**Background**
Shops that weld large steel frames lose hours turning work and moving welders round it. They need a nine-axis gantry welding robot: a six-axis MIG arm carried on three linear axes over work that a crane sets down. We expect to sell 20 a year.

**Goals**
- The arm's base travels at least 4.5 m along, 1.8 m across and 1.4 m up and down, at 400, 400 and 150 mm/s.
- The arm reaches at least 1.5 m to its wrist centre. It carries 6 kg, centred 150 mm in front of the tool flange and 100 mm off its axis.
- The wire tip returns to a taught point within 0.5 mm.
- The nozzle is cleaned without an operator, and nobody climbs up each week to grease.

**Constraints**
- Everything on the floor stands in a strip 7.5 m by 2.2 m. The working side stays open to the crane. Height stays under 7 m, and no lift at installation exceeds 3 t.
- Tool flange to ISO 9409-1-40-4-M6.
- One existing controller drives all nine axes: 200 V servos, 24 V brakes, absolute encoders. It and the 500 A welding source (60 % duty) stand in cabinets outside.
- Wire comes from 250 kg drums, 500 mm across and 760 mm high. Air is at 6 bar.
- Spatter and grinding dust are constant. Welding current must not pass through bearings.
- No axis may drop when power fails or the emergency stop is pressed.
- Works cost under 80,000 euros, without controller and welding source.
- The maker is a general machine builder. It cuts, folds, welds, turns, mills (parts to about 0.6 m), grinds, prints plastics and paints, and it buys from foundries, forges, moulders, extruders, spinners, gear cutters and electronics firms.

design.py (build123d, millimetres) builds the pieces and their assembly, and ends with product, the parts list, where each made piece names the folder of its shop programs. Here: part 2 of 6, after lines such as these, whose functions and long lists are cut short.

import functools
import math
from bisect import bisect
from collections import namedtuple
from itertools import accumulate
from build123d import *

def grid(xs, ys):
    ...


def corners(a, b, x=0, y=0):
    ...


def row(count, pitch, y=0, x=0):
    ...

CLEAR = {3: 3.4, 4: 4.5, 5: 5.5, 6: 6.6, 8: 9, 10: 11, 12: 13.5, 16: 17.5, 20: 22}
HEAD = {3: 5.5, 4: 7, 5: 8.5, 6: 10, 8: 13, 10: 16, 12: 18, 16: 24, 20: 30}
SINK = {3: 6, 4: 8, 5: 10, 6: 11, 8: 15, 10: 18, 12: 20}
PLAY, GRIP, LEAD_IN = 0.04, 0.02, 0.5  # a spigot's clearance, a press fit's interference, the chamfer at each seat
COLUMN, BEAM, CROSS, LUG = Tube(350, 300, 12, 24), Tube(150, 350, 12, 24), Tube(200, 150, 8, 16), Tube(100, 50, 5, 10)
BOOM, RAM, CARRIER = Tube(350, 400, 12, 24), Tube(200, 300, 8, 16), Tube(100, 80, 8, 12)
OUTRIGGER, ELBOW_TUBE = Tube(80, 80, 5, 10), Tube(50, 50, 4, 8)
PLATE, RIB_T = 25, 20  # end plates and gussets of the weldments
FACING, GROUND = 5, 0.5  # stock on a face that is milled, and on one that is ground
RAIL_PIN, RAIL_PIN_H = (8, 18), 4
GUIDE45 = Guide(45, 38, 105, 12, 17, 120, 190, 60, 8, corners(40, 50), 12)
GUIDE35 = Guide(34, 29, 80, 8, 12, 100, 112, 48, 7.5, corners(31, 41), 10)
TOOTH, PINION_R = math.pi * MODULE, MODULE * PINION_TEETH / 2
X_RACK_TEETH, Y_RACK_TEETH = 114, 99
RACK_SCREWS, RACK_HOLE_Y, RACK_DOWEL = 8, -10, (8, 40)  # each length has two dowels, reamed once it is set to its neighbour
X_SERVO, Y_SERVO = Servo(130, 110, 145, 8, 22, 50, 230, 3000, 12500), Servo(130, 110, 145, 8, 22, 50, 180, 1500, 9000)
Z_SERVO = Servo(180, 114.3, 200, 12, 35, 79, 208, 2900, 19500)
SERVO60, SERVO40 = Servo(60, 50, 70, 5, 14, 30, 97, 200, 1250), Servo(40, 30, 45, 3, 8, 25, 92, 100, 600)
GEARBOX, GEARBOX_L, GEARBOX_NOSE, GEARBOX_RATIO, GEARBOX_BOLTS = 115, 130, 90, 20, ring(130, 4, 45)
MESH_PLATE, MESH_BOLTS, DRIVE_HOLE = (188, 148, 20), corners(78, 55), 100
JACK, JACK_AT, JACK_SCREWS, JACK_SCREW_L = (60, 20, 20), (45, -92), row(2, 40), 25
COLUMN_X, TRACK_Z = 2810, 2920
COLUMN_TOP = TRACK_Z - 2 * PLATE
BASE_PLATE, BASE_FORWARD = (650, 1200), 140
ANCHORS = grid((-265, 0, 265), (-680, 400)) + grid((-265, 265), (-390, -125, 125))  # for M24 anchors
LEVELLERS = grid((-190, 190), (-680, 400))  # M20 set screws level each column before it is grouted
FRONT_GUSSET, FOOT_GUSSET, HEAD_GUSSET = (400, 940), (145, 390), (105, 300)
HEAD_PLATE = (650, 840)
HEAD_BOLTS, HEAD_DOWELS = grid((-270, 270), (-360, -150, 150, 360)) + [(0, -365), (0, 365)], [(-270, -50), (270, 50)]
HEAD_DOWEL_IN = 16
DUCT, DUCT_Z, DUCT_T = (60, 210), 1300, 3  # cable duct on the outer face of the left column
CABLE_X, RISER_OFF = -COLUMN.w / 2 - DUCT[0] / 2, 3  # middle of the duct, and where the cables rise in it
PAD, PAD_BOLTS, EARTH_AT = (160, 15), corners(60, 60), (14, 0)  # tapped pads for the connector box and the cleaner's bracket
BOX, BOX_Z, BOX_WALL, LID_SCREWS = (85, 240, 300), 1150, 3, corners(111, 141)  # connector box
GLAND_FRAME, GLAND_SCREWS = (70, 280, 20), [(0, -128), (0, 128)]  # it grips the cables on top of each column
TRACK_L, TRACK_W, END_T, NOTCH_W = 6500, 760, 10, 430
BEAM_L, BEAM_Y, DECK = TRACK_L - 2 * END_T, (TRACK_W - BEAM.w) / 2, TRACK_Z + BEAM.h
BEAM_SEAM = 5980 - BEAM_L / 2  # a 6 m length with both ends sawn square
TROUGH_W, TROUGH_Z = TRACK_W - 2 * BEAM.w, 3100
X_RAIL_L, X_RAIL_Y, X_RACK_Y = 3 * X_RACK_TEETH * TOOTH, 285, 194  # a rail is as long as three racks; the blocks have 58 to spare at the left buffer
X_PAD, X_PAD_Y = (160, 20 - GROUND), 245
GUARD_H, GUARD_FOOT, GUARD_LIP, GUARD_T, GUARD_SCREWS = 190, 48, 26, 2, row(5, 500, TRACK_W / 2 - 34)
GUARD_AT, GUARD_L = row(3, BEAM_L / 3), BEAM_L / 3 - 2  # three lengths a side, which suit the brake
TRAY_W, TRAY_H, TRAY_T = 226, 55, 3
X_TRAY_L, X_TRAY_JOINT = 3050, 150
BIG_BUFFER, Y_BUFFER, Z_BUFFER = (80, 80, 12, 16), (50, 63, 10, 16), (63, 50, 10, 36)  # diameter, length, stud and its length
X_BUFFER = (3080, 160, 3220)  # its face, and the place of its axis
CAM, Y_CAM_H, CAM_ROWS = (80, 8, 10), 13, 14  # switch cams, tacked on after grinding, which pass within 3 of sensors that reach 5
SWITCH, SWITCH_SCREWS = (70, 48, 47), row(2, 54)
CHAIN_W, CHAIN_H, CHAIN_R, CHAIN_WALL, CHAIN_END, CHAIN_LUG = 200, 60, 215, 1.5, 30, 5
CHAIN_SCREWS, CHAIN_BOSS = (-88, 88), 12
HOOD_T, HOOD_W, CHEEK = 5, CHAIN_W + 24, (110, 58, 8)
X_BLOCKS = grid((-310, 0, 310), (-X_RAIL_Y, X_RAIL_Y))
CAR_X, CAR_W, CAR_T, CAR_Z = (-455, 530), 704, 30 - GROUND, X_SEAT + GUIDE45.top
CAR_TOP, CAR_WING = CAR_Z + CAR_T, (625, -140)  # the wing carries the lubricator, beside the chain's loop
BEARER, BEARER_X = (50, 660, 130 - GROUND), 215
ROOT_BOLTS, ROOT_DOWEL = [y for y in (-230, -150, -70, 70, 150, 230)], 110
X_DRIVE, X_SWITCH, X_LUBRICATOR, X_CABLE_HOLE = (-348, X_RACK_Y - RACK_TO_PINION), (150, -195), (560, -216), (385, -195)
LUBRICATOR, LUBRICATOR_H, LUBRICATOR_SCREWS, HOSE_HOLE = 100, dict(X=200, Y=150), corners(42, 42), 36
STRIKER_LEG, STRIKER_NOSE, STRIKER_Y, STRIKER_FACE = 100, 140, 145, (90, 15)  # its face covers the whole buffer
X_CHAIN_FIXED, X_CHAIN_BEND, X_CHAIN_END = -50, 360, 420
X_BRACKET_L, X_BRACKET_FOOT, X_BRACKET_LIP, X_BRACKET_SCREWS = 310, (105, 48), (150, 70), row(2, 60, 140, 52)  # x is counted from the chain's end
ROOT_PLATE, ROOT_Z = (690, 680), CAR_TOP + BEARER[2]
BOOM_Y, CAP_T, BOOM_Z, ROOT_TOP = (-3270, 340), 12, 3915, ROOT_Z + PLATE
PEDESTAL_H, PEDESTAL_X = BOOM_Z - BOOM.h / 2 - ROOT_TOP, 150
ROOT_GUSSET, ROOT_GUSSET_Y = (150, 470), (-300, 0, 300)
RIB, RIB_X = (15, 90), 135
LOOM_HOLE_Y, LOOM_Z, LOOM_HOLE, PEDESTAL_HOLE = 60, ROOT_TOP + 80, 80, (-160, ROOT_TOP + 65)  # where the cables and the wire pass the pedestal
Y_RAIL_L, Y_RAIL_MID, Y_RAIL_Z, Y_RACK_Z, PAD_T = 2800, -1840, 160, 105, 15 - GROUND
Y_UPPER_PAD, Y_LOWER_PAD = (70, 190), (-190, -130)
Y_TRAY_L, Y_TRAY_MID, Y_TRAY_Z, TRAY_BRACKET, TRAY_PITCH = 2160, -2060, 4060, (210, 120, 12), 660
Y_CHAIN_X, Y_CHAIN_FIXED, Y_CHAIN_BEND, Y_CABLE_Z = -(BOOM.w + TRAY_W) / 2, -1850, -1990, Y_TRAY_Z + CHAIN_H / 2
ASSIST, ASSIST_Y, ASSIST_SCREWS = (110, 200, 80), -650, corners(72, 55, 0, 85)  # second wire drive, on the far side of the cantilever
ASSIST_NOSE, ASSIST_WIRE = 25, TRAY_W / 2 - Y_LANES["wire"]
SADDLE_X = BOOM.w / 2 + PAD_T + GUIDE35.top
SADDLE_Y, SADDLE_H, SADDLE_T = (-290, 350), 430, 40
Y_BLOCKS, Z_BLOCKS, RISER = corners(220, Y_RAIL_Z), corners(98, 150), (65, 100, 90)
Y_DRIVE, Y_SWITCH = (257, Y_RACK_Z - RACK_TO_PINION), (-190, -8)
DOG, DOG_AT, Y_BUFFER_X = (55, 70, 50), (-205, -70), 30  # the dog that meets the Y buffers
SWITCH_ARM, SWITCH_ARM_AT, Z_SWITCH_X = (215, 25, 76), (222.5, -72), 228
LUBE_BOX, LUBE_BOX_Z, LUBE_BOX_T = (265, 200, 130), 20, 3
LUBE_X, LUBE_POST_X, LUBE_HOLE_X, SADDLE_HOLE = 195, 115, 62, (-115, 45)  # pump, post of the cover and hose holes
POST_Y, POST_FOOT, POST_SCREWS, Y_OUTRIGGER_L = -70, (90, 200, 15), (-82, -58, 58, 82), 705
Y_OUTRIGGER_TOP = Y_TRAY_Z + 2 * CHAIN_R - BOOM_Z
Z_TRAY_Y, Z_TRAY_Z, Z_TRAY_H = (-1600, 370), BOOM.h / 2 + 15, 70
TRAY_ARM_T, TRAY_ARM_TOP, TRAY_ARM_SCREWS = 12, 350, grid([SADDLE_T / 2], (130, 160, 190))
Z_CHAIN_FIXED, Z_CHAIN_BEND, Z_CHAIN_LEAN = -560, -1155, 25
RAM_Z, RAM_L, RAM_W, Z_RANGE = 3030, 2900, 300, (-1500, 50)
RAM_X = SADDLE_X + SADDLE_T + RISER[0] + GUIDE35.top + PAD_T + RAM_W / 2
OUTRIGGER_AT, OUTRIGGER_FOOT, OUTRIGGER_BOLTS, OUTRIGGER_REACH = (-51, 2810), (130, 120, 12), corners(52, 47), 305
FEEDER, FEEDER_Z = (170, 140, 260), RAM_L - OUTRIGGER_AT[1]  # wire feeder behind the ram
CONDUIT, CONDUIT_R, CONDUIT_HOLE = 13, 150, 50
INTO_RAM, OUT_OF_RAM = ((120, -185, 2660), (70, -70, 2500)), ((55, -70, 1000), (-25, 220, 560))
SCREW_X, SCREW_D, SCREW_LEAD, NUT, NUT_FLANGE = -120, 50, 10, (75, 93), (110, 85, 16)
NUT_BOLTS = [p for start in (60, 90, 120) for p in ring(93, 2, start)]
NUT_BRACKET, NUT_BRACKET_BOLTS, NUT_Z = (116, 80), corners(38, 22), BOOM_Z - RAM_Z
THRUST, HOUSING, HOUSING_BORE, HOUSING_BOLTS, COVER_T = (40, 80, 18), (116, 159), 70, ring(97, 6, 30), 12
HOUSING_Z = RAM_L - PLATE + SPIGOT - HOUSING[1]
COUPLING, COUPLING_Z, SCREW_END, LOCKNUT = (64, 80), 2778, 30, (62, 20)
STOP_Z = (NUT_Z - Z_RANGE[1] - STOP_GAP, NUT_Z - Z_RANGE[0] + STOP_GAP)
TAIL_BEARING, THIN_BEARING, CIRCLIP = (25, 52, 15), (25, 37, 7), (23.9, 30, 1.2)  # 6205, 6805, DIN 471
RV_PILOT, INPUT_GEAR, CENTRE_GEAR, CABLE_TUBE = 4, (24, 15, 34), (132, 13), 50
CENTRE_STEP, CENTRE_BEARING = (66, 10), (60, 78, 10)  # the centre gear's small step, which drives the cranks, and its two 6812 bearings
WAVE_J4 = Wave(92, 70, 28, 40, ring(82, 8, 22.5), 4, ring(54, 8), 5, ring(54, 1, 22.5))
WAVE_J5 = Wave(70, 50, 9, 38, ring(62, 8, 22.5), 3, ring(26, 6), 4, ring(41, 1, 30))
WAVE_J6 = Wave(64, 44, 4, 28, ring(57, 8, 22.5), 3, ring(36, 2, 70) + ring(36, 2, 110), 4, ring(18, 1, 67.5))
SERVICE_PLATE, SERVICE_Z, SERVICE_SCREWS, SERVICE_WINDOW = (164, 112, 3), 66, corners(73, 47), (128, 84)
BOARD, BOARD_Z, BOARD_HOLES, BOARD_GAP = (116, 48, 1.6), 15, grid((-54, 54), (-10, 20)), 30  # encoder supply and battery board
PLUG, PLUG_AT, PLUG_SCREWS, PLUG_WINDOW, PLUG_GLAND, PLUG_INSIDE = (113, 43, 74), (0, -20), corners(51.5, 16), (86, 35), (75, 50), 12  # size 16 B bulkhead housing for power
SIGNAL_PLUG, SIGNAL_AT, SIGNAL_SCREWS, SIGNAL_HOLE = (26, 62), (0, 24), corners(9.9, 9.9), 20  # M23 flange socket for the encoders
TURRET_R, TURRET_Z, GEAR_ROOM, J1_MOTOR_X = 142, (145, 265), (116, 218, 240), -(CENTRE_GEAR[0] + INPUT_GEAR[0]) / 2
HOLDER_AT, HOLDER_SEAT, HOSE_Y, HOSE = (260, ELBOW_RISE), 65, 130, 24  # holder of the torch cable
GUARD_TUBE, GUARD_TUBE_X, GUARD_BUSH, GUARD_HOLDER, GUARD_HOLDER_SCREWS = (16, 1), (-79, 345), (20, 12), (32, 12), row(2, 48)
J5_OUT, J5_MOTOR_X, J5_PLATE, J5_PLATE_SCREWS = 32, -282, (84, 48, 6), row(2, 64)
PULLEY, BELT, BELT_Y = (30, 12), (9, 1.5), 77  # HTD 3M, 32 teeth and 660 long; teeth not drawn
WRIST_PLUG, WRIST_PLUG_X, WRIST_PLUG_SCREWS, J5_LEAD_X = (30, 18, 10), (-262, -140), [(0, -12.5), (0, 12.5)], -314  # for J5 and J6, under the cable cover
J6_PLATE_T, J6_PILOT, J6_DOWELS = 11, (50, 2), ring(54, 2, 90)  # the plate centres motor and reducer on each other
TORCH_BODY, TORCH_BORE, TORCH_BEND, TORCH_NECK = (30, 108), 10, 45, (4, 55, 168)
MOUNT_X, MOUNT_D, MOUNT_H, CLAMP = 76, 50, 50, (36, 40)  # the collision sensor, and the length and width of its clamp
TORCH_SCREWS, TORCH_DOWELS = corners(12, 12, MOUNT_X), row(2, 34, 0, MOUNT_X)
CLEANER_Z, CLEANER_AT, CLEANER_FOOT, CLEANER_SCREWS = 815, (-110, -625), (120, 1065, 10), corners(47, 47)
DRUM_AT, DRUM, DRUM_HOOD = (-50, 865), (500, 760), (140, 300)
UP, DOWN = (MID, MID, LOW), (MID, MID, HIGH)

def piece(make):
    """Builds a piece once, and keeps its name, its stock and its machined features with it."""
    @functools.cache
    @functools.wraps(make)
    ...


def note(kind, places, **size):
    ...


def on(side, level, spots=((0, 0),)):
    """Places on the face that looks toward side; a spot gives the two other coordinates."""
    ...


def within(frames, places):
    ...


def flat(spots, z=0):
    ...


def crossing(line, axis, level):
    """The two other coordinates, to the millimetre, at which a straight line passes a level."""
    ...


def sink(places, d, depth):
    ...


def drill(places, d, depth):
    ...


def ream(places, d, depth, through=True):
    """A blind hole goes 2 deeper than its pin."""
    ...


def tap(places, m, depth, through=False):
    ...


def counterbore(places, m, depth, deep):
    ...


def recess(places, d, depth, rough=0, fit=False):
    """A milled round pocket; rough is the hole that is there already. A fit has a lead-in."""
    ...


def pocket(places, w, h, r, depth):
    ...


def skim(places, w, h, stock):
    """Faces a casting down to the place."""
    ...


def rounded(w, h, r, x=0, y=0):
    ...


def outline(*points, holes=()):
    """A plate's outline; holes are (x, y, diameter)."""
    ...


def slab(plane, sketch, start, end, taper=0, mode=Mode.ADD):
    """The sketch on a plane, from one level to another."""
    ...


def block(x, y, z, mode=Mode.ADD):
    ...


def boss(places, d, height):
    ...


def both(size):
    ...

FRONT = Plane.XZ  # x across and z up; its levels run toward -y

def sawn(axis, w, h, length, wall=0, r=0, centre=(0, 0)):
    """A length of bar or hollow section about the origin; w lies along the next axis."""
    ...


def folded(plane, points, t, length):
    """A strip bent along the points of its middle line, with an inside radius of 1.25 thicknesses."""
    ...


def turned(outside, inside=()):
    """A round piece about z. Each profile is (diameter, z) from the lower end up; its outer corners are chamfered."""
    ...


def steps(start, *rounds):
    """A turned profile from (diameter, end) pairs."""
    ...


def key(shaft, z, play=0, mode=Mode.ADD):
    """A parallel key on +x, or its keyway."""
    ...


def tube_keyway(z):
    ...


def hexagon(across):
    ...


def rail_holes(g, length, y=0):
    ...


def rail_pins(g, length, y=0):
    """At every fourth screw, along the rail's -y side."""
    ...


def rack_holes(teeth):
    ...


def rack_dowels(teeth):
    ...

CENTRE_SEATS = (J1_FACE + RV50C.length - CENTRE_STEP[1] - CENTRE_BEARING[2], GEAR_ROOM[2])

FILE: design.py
@piece
def make_centre_gear():
    """The large step meshes with the motor's gear and the small one with the cranks' gears; it runs clear of the cable tube, on a bearing at each end."""
    (low, high), (bore, _, width), (large, face), small = CENTRE_SEATS, CENTRE_BEARING, CENTRE_GEAR, CENTRE_STEP[0] - 0.4
    with BuildPart() as wheel:
        turned(steps(low, (bore + GRIP / 2, low + width), (small, GEAR_ROOM[1] - face), (large - 0.4, GEAR_ROOM[1]), (small, high), (bore + GRIP / 2, high + width)), steps(low, (CABLE_TUBE + 3, high + width)))
    return wheel.part


@piece
def make_input_gear(s):
    """It sits on the motor's shaft; z = 0 is the shaft's end."""
    d, width, hub = INPUT_GEAR
    with BuildPart() as pinion:
        boss(on("-Z", 1), hub, s.reach - 6)
        boss(on("+Z", 0), d - 0.4, width)
        sink(on("-Z", -s.reach), s.shaft + PLAY, s.reach)
        key(s.shaft, (-s.reach, 0), PLAY, Mode.SUBTRACT)
        drill(on("+Z", width), CLEAR[5], width)
        sink(on("+Z", width), SINK[5], 5)
    return pinion.part


WAVES = {4: WAVE_J4, 5: WAVE_J5, 6: WAVE_J6}
CAM_SCREW = on("+Y", 8, [(0, 2.5 - WAVE_J6.length)])
WAVE_BEARING = (5, 8)  # what the crossed rollers add to the hub's diameter, and their width


@piece
def make_wave_case(axis):
    """Circular spline and housing."""
    w = WAVES[axis]
    with BuildPart() as case:
        boss(on("-Z", -w.nose), w.case - PLAY, w.length - w.nose)
        if w is WAVE_J4:
            boss(on("-Z", -w.length), w.hub - PLAY, 6)
        elif w is WAVE_J6:
            boss(on("-Z", -w.length), J6_PILOT[0] - PLAY / 2, J6_PILOT[1] - 0.2)
        sink(on("+Z", 0), w.hub + 1, w.length - 3)
        sink(on("+Z", -w.nose), w.hub + WAVE_BEARING[0], WAVE_BEARING[1])
        sink(on("+Z", 0), {4: 32.1, 5: 12.1, 6: w.hub - 3}[axis], w.length + 6)
        if w is WAVE_J5:
            counterbore(on("-Z", -w.length, w.bolts), w.screw, w.length - w.nose, 4.5)
        else:
            drill(flat(w.bolts, -w.nose), CLEAR[w.screw], w.length - w.nose)
    return case.part


@piece
def make_flexspline(axis):
    """The cup with its output flange and dowel."""
    w = WAVES[axis]
    with BuildPart() as output:
        boss(on("-Z", 0), w.hub - PLAY, w.length - 4)
        boss(flat(w.pin), 3 - PLAY, 3)
        sink(on("-Z", 4 - w.length), w.hub - 3, w.length - 17)
        if w is WAVE_J4:
            sink(on("+Z", 0), GUARD_BUSH[0], w.length)
        tap(flat(w.hub_bolts), w.hub_screw, 10.5)
    return output.part


@piece
def make_wave_generator(axis):
    w = WAVES[axis]
    with BuildPart() as cam:
        boss(on("+Z", 5 - w.length), w.hub - 4, 7)
        if w is WAVE_J4:
            boss(on("+Z", -w.length - 6), 32, w.length - 7.1)
            sink(on("-Z", -w.length - 6), THIN_BEARING[0], w.length)
            tube_keyway((-w.length - 6, 18 - w.length))
        elif w is WAVE_J5:
            boss(on("-Z", 5 - w.length), 12, 6)
            boss(on("-Z", -w.length), SERVO40.shaft, BELT_Y + PULLEY[1] / 2 - J5_OUT - w.length)
            key(SERVO40.shaft, [J5_OUT - BELT_Y + z for z in both(PULLEY[1] - 2)])
        else:
            boss(on("-Z", 5 - w.length), 16, 8)
            sink(on("-Z", -w.length - 3), SERVO40.shaft + PLAY / 2, 15)
            key(SERVO40.shaft, (-w.length - 3, -w.length + 12), PLAY, Mode.SUBTRACT)
            tap(CAM_SCREW, 3, 5, through=True)
    return cam.part


def pulley_screw(hub):
    """Where a pulley's set screw begins."""
    return on("+Y", SERVO40.shaft / 2 + 6, [(0, -hub / 2 - 3 if hub else 0)])


@piece
def make_pulley(hub):
    """z = 0 is the middle of the belt; the motor's pulley has flanges and a long hub."""
    d, width = PULLEY
    with BuildPart() as pulley:
        Cylinder(d / 2, width)
        if hub:
            boss(flat([(0, 0)], width / 2 - 1) + on("-Z", 1 - width / 2), d + 4, 1)
            boss(on("-Z", -width / 2), 22, hub)
        key(SERVO40.shaft, (-width - hub, width), PLAY, Mode.SUBTRACT)
        sink(on("+Z", width), SERVO40.shaft + PLAY, 2 * width + hub)
        tap([at * Pos(0, 0, (11 if hub else d / 2) - 10) for at in pulley_screw(hub)], 4, (11 if hub else d / 2) - 3, through=True)
    return pulley.part


@piece
def make_belt():
    with BuildPart() as belt:
        with BuildSketch():
            SlotCenterToCenter(-J5_MOTOR_X, PULLEY[0] + 2 * BELT[1])
            SlotCenterToCenter(-J5_MOTOR_X, PULLEY[0] + 0.04, mode=Mode.SUBTRACT)
        extrude(amount=BELT[0] / 2, both=True)
    return belt.part


SCREW_FOOT, SCREW_SHOULDER = STOP_Z[0] + TAIL_BEARING[2] / 2, HOUSING_Z
LOCKNUT_Z = SCREW_SHOULDER + 2 * THRUST[2]


@piece
def make_ball_screw():
    """With machined ends; z = 0 is the shoulder under the fixed bearings. The ball track is not drawn."""
    foot, top = SCREW_FOOT - SCREW_SHOULDER, COUPLING_Z + COUPLING[1] / 2 - 3 - SCREW_SHOULDER
    neck, clip = 2 * THRUST[2] + LOCKNUT[1] + 1, foot - TAIL_BEARING[2] - CIRCLIP[2]
    with BuildPart() as screw:
        turned(steps(clip - 4, (TAIL_BEARING[0] - 0.2, clip - 0.1), (CIRCLIP[0], clip + CIRCLIP[2]), (TAIL_BEARING[0] + GRIP / 2, foot), (SCREW_D, 0), (THRUST[0] + GRIP / 2, 2 * THRUST[2] - 2), (THRUST[0], neck), (SCREW_END, top)))
        key(SCREW_END, (neck + 6, top - 1))
    note("thread", on("+Z", neck), d=THRUST[0], depth=LOCKNUT[1] + 2)
    return screw.part


@piece
def make_ball_nut():
    """z = 0 is the face of its flange."""
    d, across, t = NUT_FLANGE
    with BuildPart() as nut:
        Cylinder(d / 2, t, align=UP)
        Box(across, d, t, align=UP, mode=Mode.INTERSECT)
        boss(on("-Z", 0), NUT[0] - PLAY, NUT[1] - t)
        sink(on("+Z", t), SCREW_D + 0.1, NUT[1])
        drill(flat(NUT_BOLTS, t), CLEAR[10], t)
    return nut.part


@piece
def make_locknut():
    d, height = LOCKNUT
    with BuildPart() as nut:
        Cylinder(d / 2, height - 2, align=UP)
        with PolarLocations(d / 2, 4):
            Box(6, 7, 3 * height, mode=Mode.SUBTRACT)
        boss(on("-Z", 0), 52, 2)
        tap(on("+Z", height - 2), THRUST[0], height, through=True)
    return nut.part


COUPLING_SCREW = on("+Y", Z_SERVO.shaft / 2 + 12, [(0, COUPLING[1] - 14)])


@piece
def make_coupling():
    """Keyed jaw coupling, whose jaws still hold the ram if the spider fails; a set screw holds it on the motor's shaft."""
    d, length = COUPLING
    with BuildPart() as coupling:
        turned(steps(0, (d, 30), (d - 2, length - 30), (d, length)), steps(0, (SCREW_END + PLAY / 2, length / 2 - 3), (24, length / 2 + 3), (Z_SERVO.shaft + PLAY / 2, length)))
        key(SCREW_END, (0, length / 2 - 3), PLAY, Mode.SUBTRACT)
        key(Z_SERVO.shaft, (length / 2 + 3, length), PLAY, Mode.SUBTRACT)
        tap(within(COUPLING_SCREW, [Pos(0, 0, 2.5)]), 8, 16, through=True)
    return coupling.part


@piece
def make_buffer(size):
    """Polyurethane on a stud: cellular for X, solid for Y and Z."""
    d, length, stud, reach = size
    with BuildPart() as buffer:
        Cylinder(d / 2, length, align=UP)
        fillet(buffer.edges().group_by(Axis.Z)[-1], d / 8)
        boss(on("-Z", 0), stud, reach)
    note("thread", on("+Z", 0), d=stud, depth=reach)
    return buffer.part


@piece
def make_switch():
    """Three inductive sensors in one block: home and both ends."""
    length, width, height = SWITCH
    with BuildPart() as switch:
        slab(Plane.XY, rounded(length, width, 4), 0, 10)
        slab(Plane.XY, rounded(40, width, 4), 0, height - 1)
        boss(flat([(0, y) for y, _ in row(3, CAM_ROWS)]), 11, height)
        boss(on("+X", 0, [(14, 22)]), 12, 32)
        drill(flat(SWITCH_SCREWS, 10), CLEAR[5], 10)
    return switch.part


@piece
def make_lubricator(height):
    side = LUBRICATOR
    with BuildPart() as pump:
        slab(Plane.XY, rounded(side, side, 6), 0, 8)
        Cylinder(side / 2 - 2, height - 14, align=UP)
        sink(on("+Z", height - 14), side - 10, height - 70)
        drill(flat(LUBRICATOR_SCREWS, 8), CLEAR[6], 8)
    return pump.part


@piece
def make_lubricator_lid():
    with BuildPart() as lid:
        Cylinder(LUBRICATOR / 2 + 4, 14, align=UP)
        fillet(lid.edges().group_by(Axis.Z)[-1], 5)
    return lid.part


@piece
def make_chain(lower, rise, lean, end):
    """It starts at its fixed end on z = 0, runs along +x, turns up, climbs at a lean and runs back to x = end.
    A chain that climbs hangs on through bolts. Both end brackets have a comb to which each cable is tied; the combs are not drawn"""
    c, s, mid = math.cos(math.radians(lean)), math.sin(math.radians(lean)), CHAIN_H / 2
    climb = (rise - 2 * CHAIN_R) / c
    knee = Vector(lower + CHAIN_R * c, mid + CHAIN_R * (1 + s))
    neck = knee + Vector(-s, c) * climb
    crown = neck + Vector(-c, 1 - s) * CHAIN_R

    def band(height):
        with BuildSketch() as side:
            with BuildLine():
                Line((0, mid), (lower, mid))
                TangentArc((lower, mid), knee, tangent=(1, 0))
                if climb:
                    Line(knee, neck)
                TangentArc(neck, crown, tangent=(-s, c))
                Line(crown, (end, crown.Y))
            trace(line_width=height)
        return side.sketch

    moving = on("+Z", crown.Y + mid, grid([end + CHAIN_END], CHAIN_SCREWS))
    with BuildPart() as chain:
        slab(FRONT, band(CHAIN_H), *both(CHAIN_W))
        slab(FRONT, band(CHAIN_H - 2 * CHAIN_WALL), *both(CHAIN_W - 2 * CHAIN_WALL), mode=Mode.SUBTRACT)
        block((0, 2 * CHAIN_END), both(CHAIN_W - 2 * CHAIN_WALL), (mid, CHAIN_H), Mode.SUBTRACT)
        boss(flat(grid([CHAIN_END], CHAIN_SCREWS)), 18, CHAIN_LUG)
        drill(flat(grid([CHAIN_END], CHAIN_SCREWS), CHAIN_LUG), CLEAR[8], CHAIN_LUG)
        boss([at * Rot(180, 0, 0) for at in moving], 16, CHAIN_BOSS)
        if climb:
            drill(moving, CLEAR[8], CHAIN_BOSS)
        else:
            tap(moving, 8, CHAIN_BOSS, through=True)
    return chain.part


@piece
def make_connector_box():
    """Its back is x = 0, and it opens into the duct on top. Plugs and hoses from the controller, the welding source and the gas and air lines go into the sockets underneath."""
    (depth, width, height), t = BOX, BOX_WALL
    with BuildPart() as box:
        slab(Plane.YZ, rounded(width, height, 10), t - depth, 0)
        slab(Plane.YZ, rounded(width - 2 * t, height - 2 * t, 10 - t), t - depth, -t, mode=Mode.SUBTRACT)
        boss(on("-X", -t, LID_SCREWS), 15, depth - 2 * t)
        block((-42, -1), both(DUCT[1] - 2 * DUCT_T - 8), (height / 2 - t - 1, height / 2), Mode.SUBTRACT)
        for y, _ in row(4, 56):
            block((-62, -7), (y - 20, y + 20), (-height / 2 - 30, -height / 2))
        boss(on("-Z", -height / 2, [(-72, y) for y in both(56)]), 14, 25)
        drill(on("-X", -t, PAD_BOLTS), CLEAR[10], t)
        drill(on("-X", -t, [EARTH_AT]), CLEAR[6], t)
        tap(on("-X", t - depth, LID_SCREWS), 5, 12)
    return box.part


@piece
def make_box_lid():
    with BuildPart() as lid:
        slab(Plane.XY, rounded(*BOX[1:], 10), -BOX_WALL, 0)
        drill(flat(LID_SCREWS), CLEAR[5], BOX_WALL)
        drill(on("+Z", 0), 22.3, BOX_WALL)
    return lid.part


@piece
def make_button_nut():
    with BuildPart() as nut:
        slab(Plane.XY, hexagon(27), 0, 6)
        tap(on("+Z", 6), 22, 6, through=True)
    return nut.part


@piece
def make_stop_button():
    with BuildPart() as button:
        turned(steps(-40, (22, 0), (30, 6), (20, 12), (40, 22)))
    note("thread", on("+Z", 0), d=22, depth=20)
    return button.part


@piece
def make_feeder():
    """Its back is y = 0; the wire enters on top and the torch cable leaves underneath."""
    width, depth, height = FEEDER
    with BuildPart() as feeder:
        slab(FRONT, rounded(*OUTRIGGER_FOOT[:2], 8), -8, 0)
        slab(FRONT, rounded(80, 70, 8), -30, -8)
        slab(FRONT, rounded(80, height, 12, 0, height / 2 - 70), -depth, -30)
        boss(on("+X", 0, [(85, 110)]), 76, width / 2 + 20)
        boss(on("-Z", -70, [(0, 85)]), 44, 35)
        drill(on("+Y", 8, OUTRIGGER_BOLTS), CLEAR[8], 8)
    return feeder.part


@piece
def make_assist_feeder():
    """Its back is z = 0, y points down, and the wire passes along x."""
    width, height, depth = ASSIST
    with BuildPart() as feeder:
        slab(Plane.XY, rounded(width + 70, height - 40, 8, 0, 85), 0, 8)
        slab(Plane.XY, rounded(width, height, 10, 0, 65), 8, depth)
        boss(on("+X", -width / 2 - ASSIST_NOSE, [(0, ASSIST_WIRE)]), 22, width + 2 * ASSIST_NOSE)
        drill(flat(ASSIST_SCREWS, 8), CLEAR[8], 8)
    return feeder.part


@piece
def make_arm_plug():
    """Bulkhead housing and hood; the cable leaves toward +x."""
    (length, width, height), (reach, level) = PLUG, PLUG_GLAND
    with BuildPart() as plug:
        slab(Plane.XY, rounded(length, width, 4), 0, 8)
        slab(Plane.XY, rounded(length - 20, width, 6), 0, height)
        fillet(plug.edges().group_by(Axis.Z)[-1], 5)
        boss(on("+X", 0, [(0, level)]), 34, reach)
        slab(Plane.XY, rounded(PLUG_WINDOW[0] - 6, PLUG_WINDOW[1] - 2, 3), 0, -PLUG_INSIDE)
        tap(on("-Z", 0, PLUG_SCREWS), 4, 8, through=True)
    return plug.part


@piece
def make_encoder_plug():
    """Flange socket and its straight plug."""
    side, length = SIGNAL_PLUG
    with BuildPart() as plug:
        turned(steps(-SERVICE_PLATE[2] - 2, (SIGNAL_HOLE - 0.4, 0), (21, 14), (side, 44), (20, length)))
        slab(Plane.XY, rounded(side, side, 2), 0, 5)
        tap(on("-Z", 0, SIGNAL_SCREWS), 3, 5, through=True)
    return plug.part


@piece
def make_wrist_plug():
    """Plug and socket, latched together along x."""
    length, width, height = WRIST_PLUG
    with BuildPart() as plug:
        slab(Plane.XY, rounded(length, width, 1), 0, height)
        slab(Plane.XY, rounded(10, width + 14, 2), 0, 2)
        drill(flat(WRIST_PLUG_SCREWS, 2), CLEAR[3], 2)
    return plug.part


@piece
def make_spacer():
    with BuildPart() as spacer:
        slab(Plane.XY, hexagon(5.5), 0, BOARD_GAP)
        tap(on("+Z", BOARD_GAP), 3, BOARD_GAP, through=True)
    return spacer.part


def torch_neck():
    """Points of the neck's middle line, and the way that the nozzle points."""
    straight, radius, _ = TORCH_NECK
    a = math.radians(TORCH_BEND)
    start = Vector(TORCH_BODY[1] + straight, 0, 0)
    return start, start + Vector(math.sin(a), 0, 1 - math.cos(a)) * radius, Vector(math.cos(a), 0, math.sin(a))


@piece
def make_torch_mount():
    """Collision sensor with the clamp for the torch. Its foot faces +z, and has a hole for one dowel and a slot for the other."""
    length, w = CLAMP
    with BuildPart() as mount:
        slab(Plane.YZ, rounded(w, 2 * w, w / 2 - 1, 0, w / 2), MOUNT_X - length / 2, MOUNT_X + length / 2)
        block((0, 2 * MOUNT_X), both(w), (MOUNT_H - 20, 2 * w), Mode.SUBTRACT)
        boss(on("-Z", MOUNT_H, [(MOUNT_X, 0)]), MOUNT_D, 18)
        boss(on("-Z", MOUNT_H, [(MOUNT_X, 0)]), MOUNT_D - 6, 28)
        boss(on("-Y", 0, row(2, 18, 16, MOUNT_X)), HEAD[5], w / 2 + 5)
        sink(on("+X", 2 * MOUNT_X), TORCH_BODY[0], 2 * MOUNT_X)
        tap(flat(TORCH_SCREWS, MOUNT_H), 5, 12)
        ream(flat(TORCH_DOWELS[:1], MOUNT_H), 4 + PLAY / 2, 6, through=False)
        pocket(flat(TORCH_DOWELS[1:], MOUNT_H), 7, 4 + PLAY / 2, 2, 8)
    return mount.part


@piece
def make_torch_body():
    """Along +x, from the cable's nut to the neck's. Wire and gas pass through its bore; liner and contact tip are not drawn"""
    d, length = TORCH_BODY
    with BuildPart() as body:
        boss(on("+X", 0), HOSE - 2, length)
        slab(Plane.YZ, hexagon(HOSE), 0, 12)
        boss(on("+X", 36), d, length - 40)
        boss(on("+X", length - 12), d + 2, 10)
        sink(on("+X", length), TORCH_BORE, length)
    return body.part


@piece
def make_torch_neck():
    start, end, way = torch_neck()
    with BuildPart() as neck:
        with BuildLine() as path:
            Line((TORCH_BODY[1], 0, 0), start)
            TangentArc(start, end, tangent=(1, 0, 0))
            Line(end, end + way * (TORCH_NECK[2] - 70))
        with BuildSketch(Plane.YZ.offset(TORCH_BODY[1])):
            Circle(9)
            Circle(TORCH_BORE / 2, mode=Mode.SUBTRACT)
        sweep(path=path.line)
    return neck.part


@piece
def make_gas_nozzle():
    with BuildPart() as nozzle:
        turned([(25, 0), (25, 45), (19, 70)], steps(0, (TORCH_BORE, 8), (16, 70)))
    return nozzle.part


CLEANER_NECK, CLEANER_TOP, CLEANER_HALF = 300, 520, 65
TOP_SCREWS, MODULE_SCREWS, REAMER_AT, GAUGE_AT = corners(42, 20, 0, 32), [(20, 425), (20, 465)], (-10, -58), (-18, 398)


def round_off(part, axis, radius, ends=(0, -1)):
    """Rounds the edges at the ends of a part along an axis."""
    fillet([edge for end in ends for edge in part.edges().group_by(axis)[end]], radius)


@piece
def make_cleaner_stand():
    """A slotted post between two plates, with the chute for cut wire ends beside it."""
    side = CLEANER_FOOT[0]
    with BuildPart() as stand:
        with BuildSketch() as post:
            RectangleRounded(70, 70, 6)
            with PolarLocations(35, 4):
                Rectangle(10, 10, mode=Mode.SUBTRACT)
        extrude(amount=CLEANER_NECK)
        slab(Plane.XY, rounded(side, side, 8), 0, 8)
        slab(Plane.XY, rounded(side, side - 10, 8, 0, 15), CLEANER_NECK - 8, CLEANER_NECK)
        boss(on("-Z", CLEANER_NECK - 8, [(-48, -22)]), 30, 150)
        drill(flat(CLEANER_SCREWS, 8), CLEAR[8], 8)
        drill(flat(row(2, 90, 55), CLEANER_NECK), CLEAR[8], 8)
    return stand.part


@piece
def make_cleaner_head():
    """Valve case, and in front of it an open frame: two guide rods, the reamer's slide, and the V-jaw with its cylinder that grips the nozzle."""
    x, y = REAMER_AT
    with BuildPart() as head:
        slab(Plane.XY, rounded(2 * CLEANER_HALF, 76, 16, 0, 32), CLEANER_NECK, CLEANER_TOP)
        slab(Plane.XY, rounded(116, 100, 24, 0, -40), CLEANER_NECK, CLEANER_NECK + 10)
        boss(flat(row(2, 80, y + 20, x + 4), CLEANER_NECK), 14, 200)
        slab(Plane.XY, rounded(104, 66, 20, x + 4, y + 2), 440, 454)
        slab(Plane.XY, rounded(112, 96, 26, x + 4, y + 8), 498, 512)
        slab(Plane.XY, outline((x - 24, y), (x, y + 20), (x + 16, y + 14), (x + 16, y - 50), (x - 6, y - 50), (x - 6, y - 16)), 498, 512, mode=Mode.SUBTRACT)
        boss(on("+X", x + 20, [(y - 14, 494)]), 32, 52)
        boss(on("+X", x + 72, [(y - 14, 494)]), 12, 12)
        slab(Plane.XY, rounded(34, 12, 4, 58, y - 8), 250, 470)
        boss(on("-Y", y - 22, [GAUGE_AT]), 60, 20)
        block((GAUGE_AT[0] - 10, GAUGE_AT[0] + 10), (y - 31, y - 23), (CLEANER_NECK, 445))
        tap(on("-Z", CLEANER_NECK, row(2, 90, 55)), 8, 16)
        tap(flat(TOP_SCREWS, CLEANER_TOP) + on("-X", -CLEANER_HALF, MODULE_SCREWS) + on("+X", CLEANER_HALF, MODULE_SCREWS), 6, 14)
    return head.part


@piece
def make_reamer_motor():
    """Air motor that turns the reamer."""
    with BuildPart() as motor:
        turned([(16, CLEANER_NECK + 10), (16, 335), (34, 335), (42, 345), (42, 440)])
    return motor.part


@piece
def make_reamer():
    with BuildPart() as reamer:
        turned([(22, 454), (22, 466), (13, 470), (13, 490), (9, 495)])
    return reamer.part


@piece
def make_cleaner_knob():
    """It sets the air pressure."""
    with BuildPart() as knob:
        Cylinder(19, 14, align=UP)
        round_off(knob, Axis.Z, 4, [-1])
    return knob.part


@piece
def make_cleaner_top():
    with BuildPart() as top:
        slab(Plane.XY, rounded(172, 108, 30, 10, 26), CLEANER_TOP, CLEANER_TOP + 30)
        round_off(top, Axis.Z, 16, [-1])
        counterbore(flat(TOP_SCREWS, CLEANER_TOP + 30), 6, 30, 20)
    return top.part


@piece
def make_wire_cutter():
    """A rounded case, with the shear's two jaws on top and their air cylinder below."""
    with BuildPart() as cutter:
        slab(FRONT, rounded(100, 130, 36, -CLEANER_HALF - 58, 450), -40, 22)
        round_off(cutter, Axis.Y, 8)
        boss(on("-Y", -22, [(-128, 470)]), 44, 8)
        boss(on("-Y", -22, [(-128, 470)]), 16, 14)
        slab(Plane.YZ, rounded(36, 76, 8, 20, 445), -100, -CLEANER_HALF)
        for way in (-1, 1):
            slab(FRONT, outline((-128 + 2 * way, 505), (-128 + 26 * way, 505), (-128 + 24 * way, 528), (-128 + 12 * way, 538)), -12, 8)
        boss(on("-Z", 400, [(-104, -2)]), 38, 75)
        boss(on("-Z", 325, [(-104, -2)]), 46, 10)
        boss(on("-X", -104, [(-2, 338)]), 12, 36)
        counterbore(on("-X", -175, MODULE_SCREWS), 6, 175 - CLEANER_HALF, 125 - CLEANER_HALF)
    return cutter.part


@piece
def make_sprayer():
    """Anti-spatter sprayer: the cup that the nozzle dips into, its drain tube, and the bottle."""
    cup_at, bottle_at = (104, -24), (112, 62)
    with BuildPart() as sprayer:
        slab(Plane.YZ, rounded(30, 70, 10, 20, 445), CLEANER_HALF, CLEANER_HALF + 56)
        for (x, y), side in ((cup_at, [(0, 245), (11, 245), (17, 255), (17, 395), (25, 410), (25, 462), (29, 470), (18, 470), (14, 425), (0, 425)]),
                             (bottle_at, [(0, 310), (22, 310), (29, 318), (29, 440), (14, 465), (14, 476), (18, 476), (18, 495), (0, 495)])):
            revolve(Pos(x, y) * (FRONT * outline(*side)), Axis((x, y, 0), (0, 0, 1)))
        block((92, 116), (-6, 44), (412, 420))
        counterbore(on("+X", CLEANER_HALF + 56, MODULE_SCREWS), 6, 56, 6)
    return sprayer.part


@piece
def make_drum():
    """Fibre drum with its coil of wire."""
    d, height = DRUM
    with BuildPart() as drum:
        turned(steps(0, (d, height)), [(0.2, 0), (0.2, 8), (300, 8), (300, 600), (d - 12, 600), (d - 12, height)])
    return drum.part


@piece
def make_drum_ring(latch):
    """Steel chime; the upper one has the latch of the hood."""
    with BuildPart() as chime:
        Cylinder(DRUM[0] / 2 + 4, 36, align=UP)
        if latch:
            block((DRUM[0] / 2, DRUM[0] / 2 + 12), both(84), (-100, 0))
            block((DRUM[0] / 2, DRUM[0] / 2 + 12), both(56), (-84, -24), Mode.SUBTRACT)
        Cylinder(DRUM[0] / 2, 300, mode=Mode.SUBTRACT)
    return chime.part


@piece
def make_drum_hood():
    r, (top, height) = DRUM[0] / 2 + 4, DRUM_HOOD
    knee, waist = Vector(170, 110), Vector(105, 195)
    with BuildPart() as hood:
        with BuildSketch(FRONT):
            with BuildLine():
                Polyline((r - 8, 0), (r, 0), (r, 45), knee)
                ThreePointArc(knee, waist, (top / 2, height))
                Polyline((top / 2, height), (6, height), (6, height - 4), (top / 2 - 4, height - 4))
                ThreePointArc((top / 2 - 4, height - 4), waist - Vector(4, 2), knee - Vector(4, 3))
                Polyline(knee - Vector(4, 3), (r - 8, 43), (r - 8, 0))
            make_face()
        revolve(axis=Axis.Z)
    return hood.part

# ---------------------------------------------------------------- columns and track

def shifted(centres, spots):
    return [(x + u, y + v) for x, y in centres for u, v in spots]


def hollow(axis, tube, length):
    """A hollow section with its width level, or along x if it stands."""
    w, h = (tube.h, tube.w) if axis == "Y" else (tube.w, tube.h)
    sawn(axis, w, h, length, tube.wall, tube.r)


@piece
def make_base_plate():
    (w, length), vents = BASE_PLATE, [(0, y, 25) for y in both(COLUMN.h)]
    with BuildPart() as plate:
        with BuildSketch():
            with Locations((0, -BASE_FORWARD)):
                Rectangle(w, length)
            with Locations(*ANCHORS):
                Circle(14, mode=Mode.SUBTRACT)
            with Locations(*[v[:2] for v in vents]):
                Circle(vents[0][2] / 2, mode=Mode.SUBTRACT)
        extrude(amount=PLATE)
        tap(flat(LEVELLERS, PLATE), 20, PLATE, through=True)
    return plate.part


@piece
def make_column_tube():
    with BuildPart() as tube:
        hollow("Z", COLUMN, COLUMN_TOP - PLATE)
    return tube.part


def gusset(reach, height, t, toe=20, holes=()):
    """Its square corner, clipped for the weld, is the origin."""
    slab(FRONT, outline((toe, 0), (reach, 0), (reach, toe), (toe, height), (0, height), (0, toe), holes=holes), *both(t))


@piece
def make_front_gusset():
    with BuildPart() as rib:
        gusset(*FRONT_GUSSET, RIB_T)
    return rib.part


@piece
def make_foot_gusset():
    with BuildPart() as rib:
        gusset(*FOOT_GUSSET, RIB_T, holes=[(85, 65, 34)])
    return rib.part


@piece
def make_head_gusset():
    with BuildPart() as rib:
        gusset(*HEAD_GUSSET, RIB_T, 15)
    return rib.part


def head_outline():
    with BuildSketch() as shape:
        Rectangle(*HEAD_PLATE)
        with Locations((CABLE_X, 0)):
            RectangleRounded(DUCT[0] - 12, DUCT[1] - 16, 13, mode=Mode.SUBTRACT)
    return shape.sketch


@piece
def make_head_plate():
    with BuildPart() as plate:
        extrude(head_outline(), PLATE)
        drill(flat(HEAD_BOLTS, PLATE), CLEAR[20], PLATE)
        ream(flat(HEAD_DOWELS, PLATE), 16, HEAD_DOWEL_IN, through=False)
    return plate.part


@piece
def make_seat_plate():
    with BuildPart() as plate:
        extrude(head_outline(), PLATE)
        tap(on("-Z", 0, HEAD_BOLTS), 20, PLATE, through=True)
        ream(on("-Z", 0, HEAD_DOWELS), 16 + PLAY, PLATE)
        tap(flat(shifted([(CABLE_X, 0)], GLAND_SCREWS), PLATE), 6, 12)
    return plate.part


def channel(width, height, t):
    """Middle line of a U that stands on y = 0."""
    return [(t / 2 - width / 2, height), (t / 2 - width / 2, t / 2), (width / 2 - t / 2, t / 2), (width / 2 - t / 2, height)]


@piece
def make_cable_duct():
    with BuildPart() as duct:
        folded(Plane.XY, channel(DUCT[1], DUCT[0], DUCT_T), DUCT_T, COLUMN_TOP - DUCT_Z)
    return duct.part


@piece
def make_mounting_pad():
    side, t = PAD
    with BuildPart() as pad:
        extrude(rounded(side, side, 8), t)
        tap(flat(PAD_BOLTS, t), 10, t, through=True)
        tap(flat([EARTH_AT], t), 6, t, through=True)
    return pad.part


def beam_length(start, end):
    """The stretch of the rear side beam between two places along the track."""
    middle = (start + end) / 2
    hollow("X", BEAM, end - start)
    tap(flat([(x - middle, y - BEAM_Y) for x, y in shifted(GUARD_AT, GUARD_SCREWS) if start < x < end], BEAM.h / 2), 6, BEAM.wall + 1, through=True)


@piece
def make_side_beam():
    with BuildPart() as beam:
        beam_length(-BEAM_L / 2, BEAM_SEAM)
        drill(on("-Z", -BEAM.h / 2, [(0, 0)]), 10, BEAM.wall + 1)
    return beam.part


@piece
def make_beam_stub():
    with BuildPart() as beam:
        beam_length(BEAM_SEAM, BEAM_L / 2)
    return beam.part


@piece
def make_cross_member():
    with BuildPart() as member:
        hollow("Y", CROSS, TROUGH_W)
        tap(flat(grid([X_CHAIN_FIXED + CHAIN_END], CHAIN_SCREWS), CROSS.h / 2), 8, CROSS.wall + 1, through=True)
    return member.part


@piece
def make_transport_foot():
    with BuildPart() as foot:
        hollow("Y", LUG, TRACK_W)
    return foot.part


@piece
def make_end_plate():
    w, n, floor = TRACK_W / 2, NOTCH_W / 2, TROUGH_Z - TRACK_Z
    with BuildPart() as plate:
        with BuildSketch(Plane.YZ):
            Polygon((-w, 0), (w, 0), (w, BEAM.h), (n, BEAM.h), (n, floor), (-n, floor), (-n, BEAM.h), (-w, BEAM.h), align=None)
        extrude(amount=END_T / 2, both=True)
    return plate.part


def rack_places(teeth, y):
    return row(3, teeth * TOOTH, y)


def rail_pad(length, width, t, guide, rail_y, pinned=False, rack_y=0, teeth=0):
    """Bar along x, ground down to t."""
    sawn("X", width, t + GROUND, length, centre=(0, GROUND / 2))
    skim(on("+Z", t / 2), length + 2, width + 2, GROUND)
    tap(flat(rail_holes(guide, length, rail_y), t / 2), guide.screw, t, through=True)
    if pinned:
        ream(flat(rail_pins(guide, length, rail_y), t / 2), RAIL_PIN[0], t)
    if teeth:
        tap(flat(shifted(rack_places(teeth, rack_y), rack_holes(teeth)), t / 2), 8, t, through=True)
        ream(flat(shifted(rack_places(teeth, rack_y), rack_dowels(teeth)), t / 2), RACK_DOWEL[0], t)


@piece
def make_front_rail_pad():
    with BuildPart() as pad:
        rail_pad(X_RAIL_L, *X_PAD, GUIDE45, X_RAIL_Y - X_PAD_Y)
    return pad.part


@piece
def make_rear_rail_pad():
    with BuildPart() as pad:
        rail_pad(X_RAIL_L, *X_PAD, GUIDE45, X_RAIL_Y - X_PAD_Y, True, X_RACK_Y - X_PAD_Y, X_RACK_TEETH)
    return pad.part


@piece
def make_track_guard():
    y, t = (TRACK_W - GUARD_T) / 2, GUARD_T
    with BuildPart() as guard:
        folded(Plane.YZ, [(TRACK_W / 2 - GUARD_FOOT, t / 2), (y, t / 2), (y, GUARD_H - t / 2), (TRACK_W / 2 - GUARD_LIP, GUARD_H - t / 2)], t, GUARD_L)
        drill(on("-Z", 0, GUARD_SCREWS), 8, t)
    return guard.part


def tray(length, chain_at, height=TRAY_H):
    folded(Plane.YZ, channel(TRAY_W, height, TRAY_T), TRAY_T, length)
    drill(flat(grid([chain_at], CHAIN_SCREWS), TRAY_T), 10, TRAY_T)


@piece
def make_x_tray():
    with BuildPart() as trough:
        tray(X_TRAY_L, X_CHAIN_FIXED + CHAIN_END - X_TRAY_JOINT + X_TRAY_L / 2)
    return trough.part


@piece
def make_x_buffer_bracket():
    reach = TROUGH_W / 2 - X_BUFFER[1]
    with BuildPart() as bracket:
        slab(Plane.YZ, outline((-42, -42), (reach, -110), (reach, 26), (40, 42), (-42, 42)), *both(PLATE))
        tap(on("+X", PLATE / 2), BIG_BUFFER[2], PLATE, through=True)
    return bracket.part


@piece
def make_switch_cam():
    with BuildPart() as cam:
        sawn("X", CAM[1], CAM[2], CAM[0])
    return cam.part


@piece
def make_y_cam():
    with BuildPart() as cam:
        sawn("X", CAM[1], Y_CAM_H, CAM[0])
    return cam.part


# ---------------------------------------------------------------- carriage and cantilever

@piece
def make_carriage_plate():
    with BuildPart() as plate:
        with BuildSketch():
            add(rounded(CAR_X[1] - CAR_X[0], CAR_W, 15, sum(CAR_X) / 2))
            add(rounded(CAR_WING[0], CAR_WING[1] + CAR_W / 2, 15, CAR_WING[0] / 2, (CAR_WING[1] - CAR_W / 2) / 2))
            with Locations(X_DRIVE):
                Circle(DRIVE_HOLE / 2, mode=Mode.SUBTRACT)
        extrude(amount=CAR_T)
        drill(flat([X_CABLE_HOLE], CAR_T), HOSE_HOLE, CAR_T)
        drill(flat(shifted(X_BLOCKS, GUIDE45.holes), CAR_T), CLEAR[12], CAR_T)
        tap(flat(shifted([X_DRIVE], MESH_BOLTS), CAR_T), 10, CAR_T, through=True)
        tap(flat(shifted(shifted([X_DRIVE], [JACK_AT]), JACK_SCREWS), CAR_T), 8, 18)
        tap(flat(shifted([(X_CHAIN_END, 0)], X_BRACKET_SCREWS), CAR_T), 8, 18)
        tap(flat(shifted([X_LUBRICATOR], LUBRICATOR_SCREWS), CAR_T), 6, 14)
        tap(on("-Z", 0, shifted([X_SWITCH], SWITCH_SCREWS)), 5, 12)
    return plate.part


@piece
def make_bearer():
    w, length, h = BEARER
    with BuildPart() as bar:
        sawn("Y", h, w, length)
        tap(flat(grid([0], ROOT_BOLTS), h / 2), 20, 36)
        ream(flat([(0, -ROOT_DOWEL)], h / 2), 16, PLATE, through=False)
    return bar.part


@piece
def make_striker():
    """The origin lies where the buffer is met."""
    nose, back, top = -STRIKER_FACE[1], -STRIKER_NOSE - STRIKER_LEG, CAR_Z - X_BUFFER[2]
    with BuildPart() as plate:
        slab(FRONT, outline((nose, -35), (nose, 35), (30 - STRIKER_NOSE, 35), (-STRIKER_NOSE, 55), (-STRIKER_NOSE, top), (back, top), (back, 20), (back + 55, -35)), *both(PLATE))
    return plate.part


@piece
def make_striker_face():
    side, t = STRIKER_FACE
    with BuildPart() as plate:
        slab(Plane.YZ, rounded(side, side, 8), -t, 0)
    return plate.part


@piece
def make_jack_block():
    """Its set screw lies along y."""
    length, w, h = JACK
    with BuildPart() as bar:
        sawn("X", w, h, length, centre=(0, h / 2))
        drill(flat(JACK_SCREWS, h), CLEAR[8], h)
        tap(on("-Y", -w / 2, [(0, h / 2)]), 10, w, through=True)
    return bar.part


@piece
def make_mesh_plate():
    w, h, t = MESH_PLATE
    with BuildPart() as plate:
        with BuildSketch():
            RectangleRounded(w, h, 8)
        extrude(amount=t)
        pocket(flat(MESH_BOLTS, t), CLEAR[10], 17, 5.25, t + 0.5)
        recess(on("+Z", t), GEARBOX_NOSE, t, GEARBOX_NOSE - 4, fit=True)
        counterbore(on("-Z", 0, GEARBOX_BOLTS), 8, t, 9)
    return plate.part


X_BRACKET_H = TROUGH_Z + TRAY_T + 2 * CHAIN_R + CHAIN_H + HOOD_T - CAR_TOP


@piece
def make_x_chain_bracket():
    """A flat roof that holds the chain's end. It stands on one leg behind the chain, and has a short cheek in front."""
    (sole, foot), (cheek, drop), length, t, h = X_BRACKET_FOOT, X_BRACKET_LIP, X_BRACKET_L, HOOD_T, X_BRACKET_H
    y, bend = (HOOD_W - t) / 2, 2.25 * t
    with BuildPart() as bracket:
        folded(Plane.YZ.offset(length / 2), [(-y, h - drop), (-y, h - t / 2), (y, h - t / 2), (y, t / 2), (y + foot, t / 2)], t, length)
        slab(FRONT, outline((sole, 0), (length, 0), (length, h - 40), (sole, 30)), 0, -HOOD_W, mode=Mode.SUBTRACT)
        slab(FRONT, outline((length - cheek + 40, h - drop), (length, h - drop), (length, h - 28)), 0, HOOD_W, mode=Mode.SUBTRACT)
        block((0, length - cheek), (-HOOD_W, bend - HOOD_W / 2), (0, h), Mode.SUBTRACT)
        drill(flat(X_BRACKET_SCREWS, t) + flat(grid([CHAIN_END], CHAIN_SCREWS), h), 10, t)
    return bracket.part


@piece
def make_root_plate():
    with BuildPart() as plate:
        with BuildSketch():
            RectangleRounded(*ROOT_PLATE, 10)
            with Locations((X_DRIVE[0] - 20, X_DRIVE[1])):
                RectangleRounded(X_SERVO.frame + 60, X_SERVO.frame + 50, 15, mode=Mode.SUBTRACT)
            Circle(20, mode=Mode.SUBTRACT)
        extrude(amount=PLATE)
        drill(flat(grid((-BEARER_X, BEARER_X), ROOT_BOLTS), PLATE), CLEAR[20], PLATE)
        ream(flat([(BEARER_X, -ROOT_DOWEL), (-BEARER_X, ROOT_DOWEL)], PLATE), 16 + PLAY, PLATE)
    return plate.part


PEDESTAL_L, LOOM_HOLES = 2 * (BOOM_Y[1] - CAP_T), grid((-LOOM_HOLE_Y, LOOM_HOLE_Y), [LOOM_Z])


@piece
def make_pedestal_side():
    holes = [(y, z - ROOT_TOP, LOOM_HOLE) for y, z in LOOM_HOLES] + [(PEDESTAL_HOLE[0], PEDESTAL_HOLE[1] - ROOT_TOP, CONDUIT_HOLE)]
    with BuildPart() as plate:
        slab(Plane.YZ, outline(*[(y, 0) for y in both(PEDESTAL_L)], *[(-y, PEDESTAL_H) for y in both(PEDESTAL_L)], holes=holes), *both(RIB_T))
    return plate.part


@piece
def make_pedestal_web():
    with BuildPart() as plate:
        slab(FRONT, rounded(2 * (PEDESTAL_X - RIB_T), PEDESTAL_H, 0, 0, PEDESTAL_H / 2), *both(RIB_T))
    return plate.part


@piece
def make_root_gusset():
    """x = 0 is the cantilever's side."""
    (reach, height), inset = ROOT_GUSSET, PEDESTAL_X - BOOM.w / 2
    with BuildPart() as rib:
        slab(FRONT, outline((30, 0), (reach, 0), (reach, height - 110), (40, height), (0, height), (0, PEDESTAL_H - 10), (inset, PEDESTAL_H - 10), (inset, 70)), *both(RIB_T))
    return rib.part


BOOM_MID = sum(BOOM_Y) / 2


@piece
def make_cantilever_tube():
    with BuildPart() as tube:
        hollow("Y", BOOM, BOOM_Y[1] - BOOM_Y[0] - 2 * CAP_T)
        tap(on("-X", -BOOM.w / 2, [(ASSIST_Y + u - BOOM_MID, Y_CABLE_Z - v - BOOM_Z) for u, v in ASSIST_SCREWS]), 8, BOOM.wall + 1, through=True)
    return tube.part


@piece
def make_cantilever_cap():
    with BuildPart() as cap:
        slab(FRONT, rounded(BOOM.w, BOOM.h, 6), *both(CAP_T))
    return cap.part


@piece
def make_top_rib():
    (t, h), front, back = RIB, BOOM_Y[0] + 20, BOOM_Y[1] - 20
    with BuildPart() as rib:
        slab(Plane.YZ, outline((front, 0), (back, 0), (back, 15), (back - 90, h), (front + 200, h), (front, 15)), *both(t))
    return rib.part


@piece
def make_upper_rail_pad():
    with BuildPart() as pad:
        rail_pad(Y_RAIL_L, Y_UPPER_PAD[1] - Y_UPPER_PAD[0], PAD_T, GUIDE35, Y_RAIL_Z - sum(Y_UPPER_PAD) / 2, True, Y_RACK_Z - sum(Y_UPPER_PAD) / 2, Y_RACK_TEETH)
    return pad.part


@piece
def make_lower_rail_pad():
    with BuildPart() as pad:
        rail_pad(Y_RAIL_L, Y_LOWER_PAD[1] - Y_LOWER_PAD[0], PAD_T, GUIDE35, 0)
    return pad.part


@piece
def make_y_buffer_bracket():
    with BuildPart() as bracket:
        slab(FRONT, outline((0, -35), (58, -25), (58, 25), (0, 35)), *both(RIB_T))
        tap(on("+Y", RIB_T / 2, [(Y_BUFFER_X, 0)]), Y_BUFFER[2], RIB_T, through=True)
    return bracket.part


@piece
def make_y_tray():
    with BuildPart() as trough:
        tray(Y_TRAY_L, Y_CHAIN_FIXED - CHAIN_END - Y_TRAY_MID)
    return trough.part


@piece
def make_tray_bracket():
    with BuildPart() as rib:
        gusset(*TRAY_BRACKET, 12)
    return rib.part


# ---------------------------------------------------------------- saddle and ram

Y_BLOCK_SCREWS, Z_BLOCK_SCREWS = shifted(Y_BLOCKS, GUIDE35.holes), shifted(Z_BLOCKS, [p[::-1] for p in GUIDE35.holes])
DOG_SCREWS, ARM_SCREWS, SHELF_SCREWS = row(2, 40), corners(0, 22)[:2], grid([SADDLE_T / 2], (-35, 35))


@piece
def make_saddle_plate():
    t = SADDLE_T
    with BuildPart() as plate:
        with BuildSketch(Plane.YZ):
            add(rounded(SADDLE_Y[1] - SADDLE_Y[0], SADDLE_H, 12, sum(SADDLE_Y) / 2))
            with Locations(Y_DRIVE):
                Circle(DRIVE_HOLE / 2, mode=Mode.SUBTRACT)
        extrude(amount=t)
        drill(on("+X", t, [SADDLE_HOLE]), HOSE_HOLE, t)
        counterbore(on("+X", t, Y_BLOCK_SCREWS + shifted([DOG_AT], DOG_SCREWS)), 10, t, 11)
        tap(on("+X", t, shifted([Y_DRIVE], MESH_BOLTS)), 10, 24)
        tap(on("+X", t, shifted(shifted([Y_DRIVE], [JACK_AT]), JACK_SCREWS)), 8, 18)
        counterbore(on("-X", 0, Z_BLOCK_SCREWS), 10, t, 11)
        counterbore(on("-X", 0, NUT_BRACKET_BOLTS), 12, t, 13)
        counterbore(on("-X", 0, shifted([SWITCH_ARM_AT], ARM_SCREWS)), 8, t, 9)
        tap(on("-X", 0, shifted([Y_SWITCH], SWITCH_SCREWS)), 5, 12)
        tap(flat([(t / 2, POST_Y + y) for y in POST_SCREWS], SADDLE_H / 2), 10, 18)
        tap(on("-Y", SADDLE_Y[0], shifted([(0, LUBE_BOX_Z)], SHELF_SCREWS)), 8, 16)
        tap(on("-Y", SADDLE_Y[0], TRAY_ARM_SCREWS) + on("+Y", SADDLE_Y[1], TRAY_ARM_SCREWS), 10, 20)
    return plate.part


@piece
def make_z_tray():
    with BuildPart() as trough:
        tray(Z_TRAY_Y[1] - Z_TRAY_Y[0], Z_CHAIN_FIXED - CHAIN_END - sum(Z_TRAY_Y) / 2, Z_TRAY_H)
    return trough.part


@piece
def make_tray_arm():
    """It reaches from the saddle's edge over the rib, and stands astride the cables in the Z tray."""
    left, right = (x - SADDLE_X for x in both(TRAY_W - 2 * TRAY_T))
    foot, sole, arch, over, leg = TRAY_ARM_SCREWS[0][1] - 18, Z_TRAY_Z + 8, Z_TRAY_Z + Z_TRAY_H + 10, BOOM.h / 2 + RIB[1] + 15, 15
    with BuildPart() as arm:
        slab(FRONT, outline((0, foot), (SADDLE_T, foot), (SADDLE_T, over - 15), (-20, TRAY_ARM_TOP), (left + 30, TRAY_ARM_TOP), (left, TRAY_ARM_TOP - 30), (left, sole), (left + leg, sole), (left + leg, arch),
                            (right - leg, arch), (right - leg, sole), (right, sole), (right, over), (-40, over), (0, over - 40)), *both(TRAY_ARM_T))
        drill(on("+Y", TRAY_ARM_T / 2, TRAY_ARM_SCREWS), CLEAR[10], TRAY_ARM_T)
    return arm.part


@piece
def make_block_riser():
    length, w, h = RISER
    with BuildPart() as riser:
        sawn("X", w, h, length)
        drill(on("+X", length / 2, [p[::-1] for p in GUIDE35.holes]), CLEAR[10], length)
    return riser.part


NUT_REACH = RAM_X + SCREW_X - SADDLE_X - SADDLE_T


@piece
def make_nut_bracket():
    """The origin is on the screw's axis. Its foot is ground to suit, and its screws are tightened with the nut at the fixed bearing."""
    (w, h), over = NUT_BRACKET, 48
    with BuildPart() as bracket:
        sawn("Y", h, NUT_REACH + over, w, centre=(0, (over - NUT_REACH) / 2))
        recess(on("+Z", h / 2), NUT[0], h / 2, fit=True)
        recess(on("-Z", -h / 2), NUT[0] + 2, h / 2)
        tap(flat(NUT_BOLTS, h / 2), 10, 24)
        tap(on("-X", -NUT_REACH, NUT_BRACKET_BOLTS), 12, 28)
    return bracket.part


@piece
def make_buffer_dog():
    with BuildPart() as dog:
        sawn("Y", DOG[2], DOG[0], DOG[1])
        tap(on("+X", DOG[0] / 2, DOG_SCREWS), 10, 25)
    return dog.part


@piece
def make_switch_arm():
    length, w, h = SWITCH_ARM
    with BuildPart() as arm:
        sawn("X", w, h, length)
        tap(on("-X", -length / 2, ARM_SCREWS), 8, 18)
        tap(on("-Y", -w / 2, [(Z_SWITCH_X - SADDLE_T - length / 2, z) for z, _ in SWITCH_SCREWS]), 5, 12)
    return arm.part


LUBE_BACK = LUBE_BOX_T + 1
LUBE_POST_L = LUBE_BOX[1] - LUBE_BOX_T - LUBE_BACK


@piece
def make_lubricator_shelf():
    """Back and ends of the box; the back lies on y = 0."""
    (w, depth, h), t = LUBE_BOX, LUBE_BACK
    with BuildPart() as shelf:
        folded(Plane((w / 2, 0, 0), (-1, 0, 0), (0, 0, 1)), channel(w, depth - 10, t), t, h - 2 * LUBE_BOX_T - 3)
        drill(on("-Y", -t, SHELF_SCREWS), CLEAR[8], t)
        drill(on("-Y", -t, [(LUBE_HOLE_X, 0)]), HOSE_HOLE, t)
        drill(on("-Y", -t, shifted([(LUBE_X, 0)], LUBRICATOR_SCREWS)), CLEAR[6], t)
    return shelf.part


@piece
def make_lubricator_cover():
    """Top and front of the box, with a lip below."""
    (w, depth, h), t = LUBE_BOX, LUBE_BOX_T
    with BuildPart() as cover:
        folded(Plane((w / 2, -depth, 0), (0, 0, -1), (1, 0, 0)), [*channel(h, depth, t)[:3], ((h - t) / 2, 30)], t, w)
        drill(on("-Y", -depth, [(LUBE_POST_X, 0)]), CLEAR[6], t)
    return cover.part


@piece
def make_cover_post():
    with BuildPart() as post:
        sawn("Z", 16, 16, LUBE_POST_L)
        tap(on("+Z", LUBE_POST_L / 2), 6, 14)
    return post.part


@piece
def make_post_foot():
    w, length, t = POST_FOOT
    with BuildPart() as foot:
        extrude(rounded(w, length, 6), t)
        drill(flat(grid([0], POST_SCREWS), t), CLEAR[10], t)
        drill(on("+Z", t), 10, t)
    return foot.part


POST_Z = (SADDLE_H / 2 + POST_FOOT[2], Y_OUTRIGGER_TOP - OUTRIGGER.h)


@piece
def make_saddle_post():
    with BuildPart() as post:
        hollow("Z", OUTRIGGER, POST_Z[1] - POST_Z[0])
    return post.part


@piece
def make_y_outrigger():
    with BuildPart() as arm:
        hollow("X", OUTRIGGER, Y_OUTRIGGER_L)
    return arm.part


@piece
def make_post_gusset():
    with BuildPart() as rib:
        gusset(110, 130, 10, 10)
    return rib.part


@piece
def make_chain_hood():
    height = CHAIN_H + HOOD_T
    with BuildPart() as hood:
        folded(Plane((0, 0, height), (1, 0, 0), (0, 1, 0)), channel(HOOD_W, height, HOOD_T), HOOD_T, OUTRIGGER.w)
        drill(flat(grid(CHAIN_SCREWS, [OUTRIGGER.w / 2 - CHAIN_END]), height), 10, HOOD_T)
    return hood.part


@piece
def make_hood_cheek():
    with BuildPart() as rib:
        gusset(*CHEEK, 8)
    return rib.part


RAM_TUBE_AT = ((RAM_W - RAM.w) / 2, RAM_L / 2)
OUTRIGGER_HOLES = shifted([OUTRIGGER_AT], OUTRIGGER_BOLTS)
RAM_HOLES = crossing(INTO_RAM, "Y", (RAM.wall - RAM.h) / 2), crossing(OUT_OF_RAM, "Y", (RAM.h - RAM.wall) / 2)
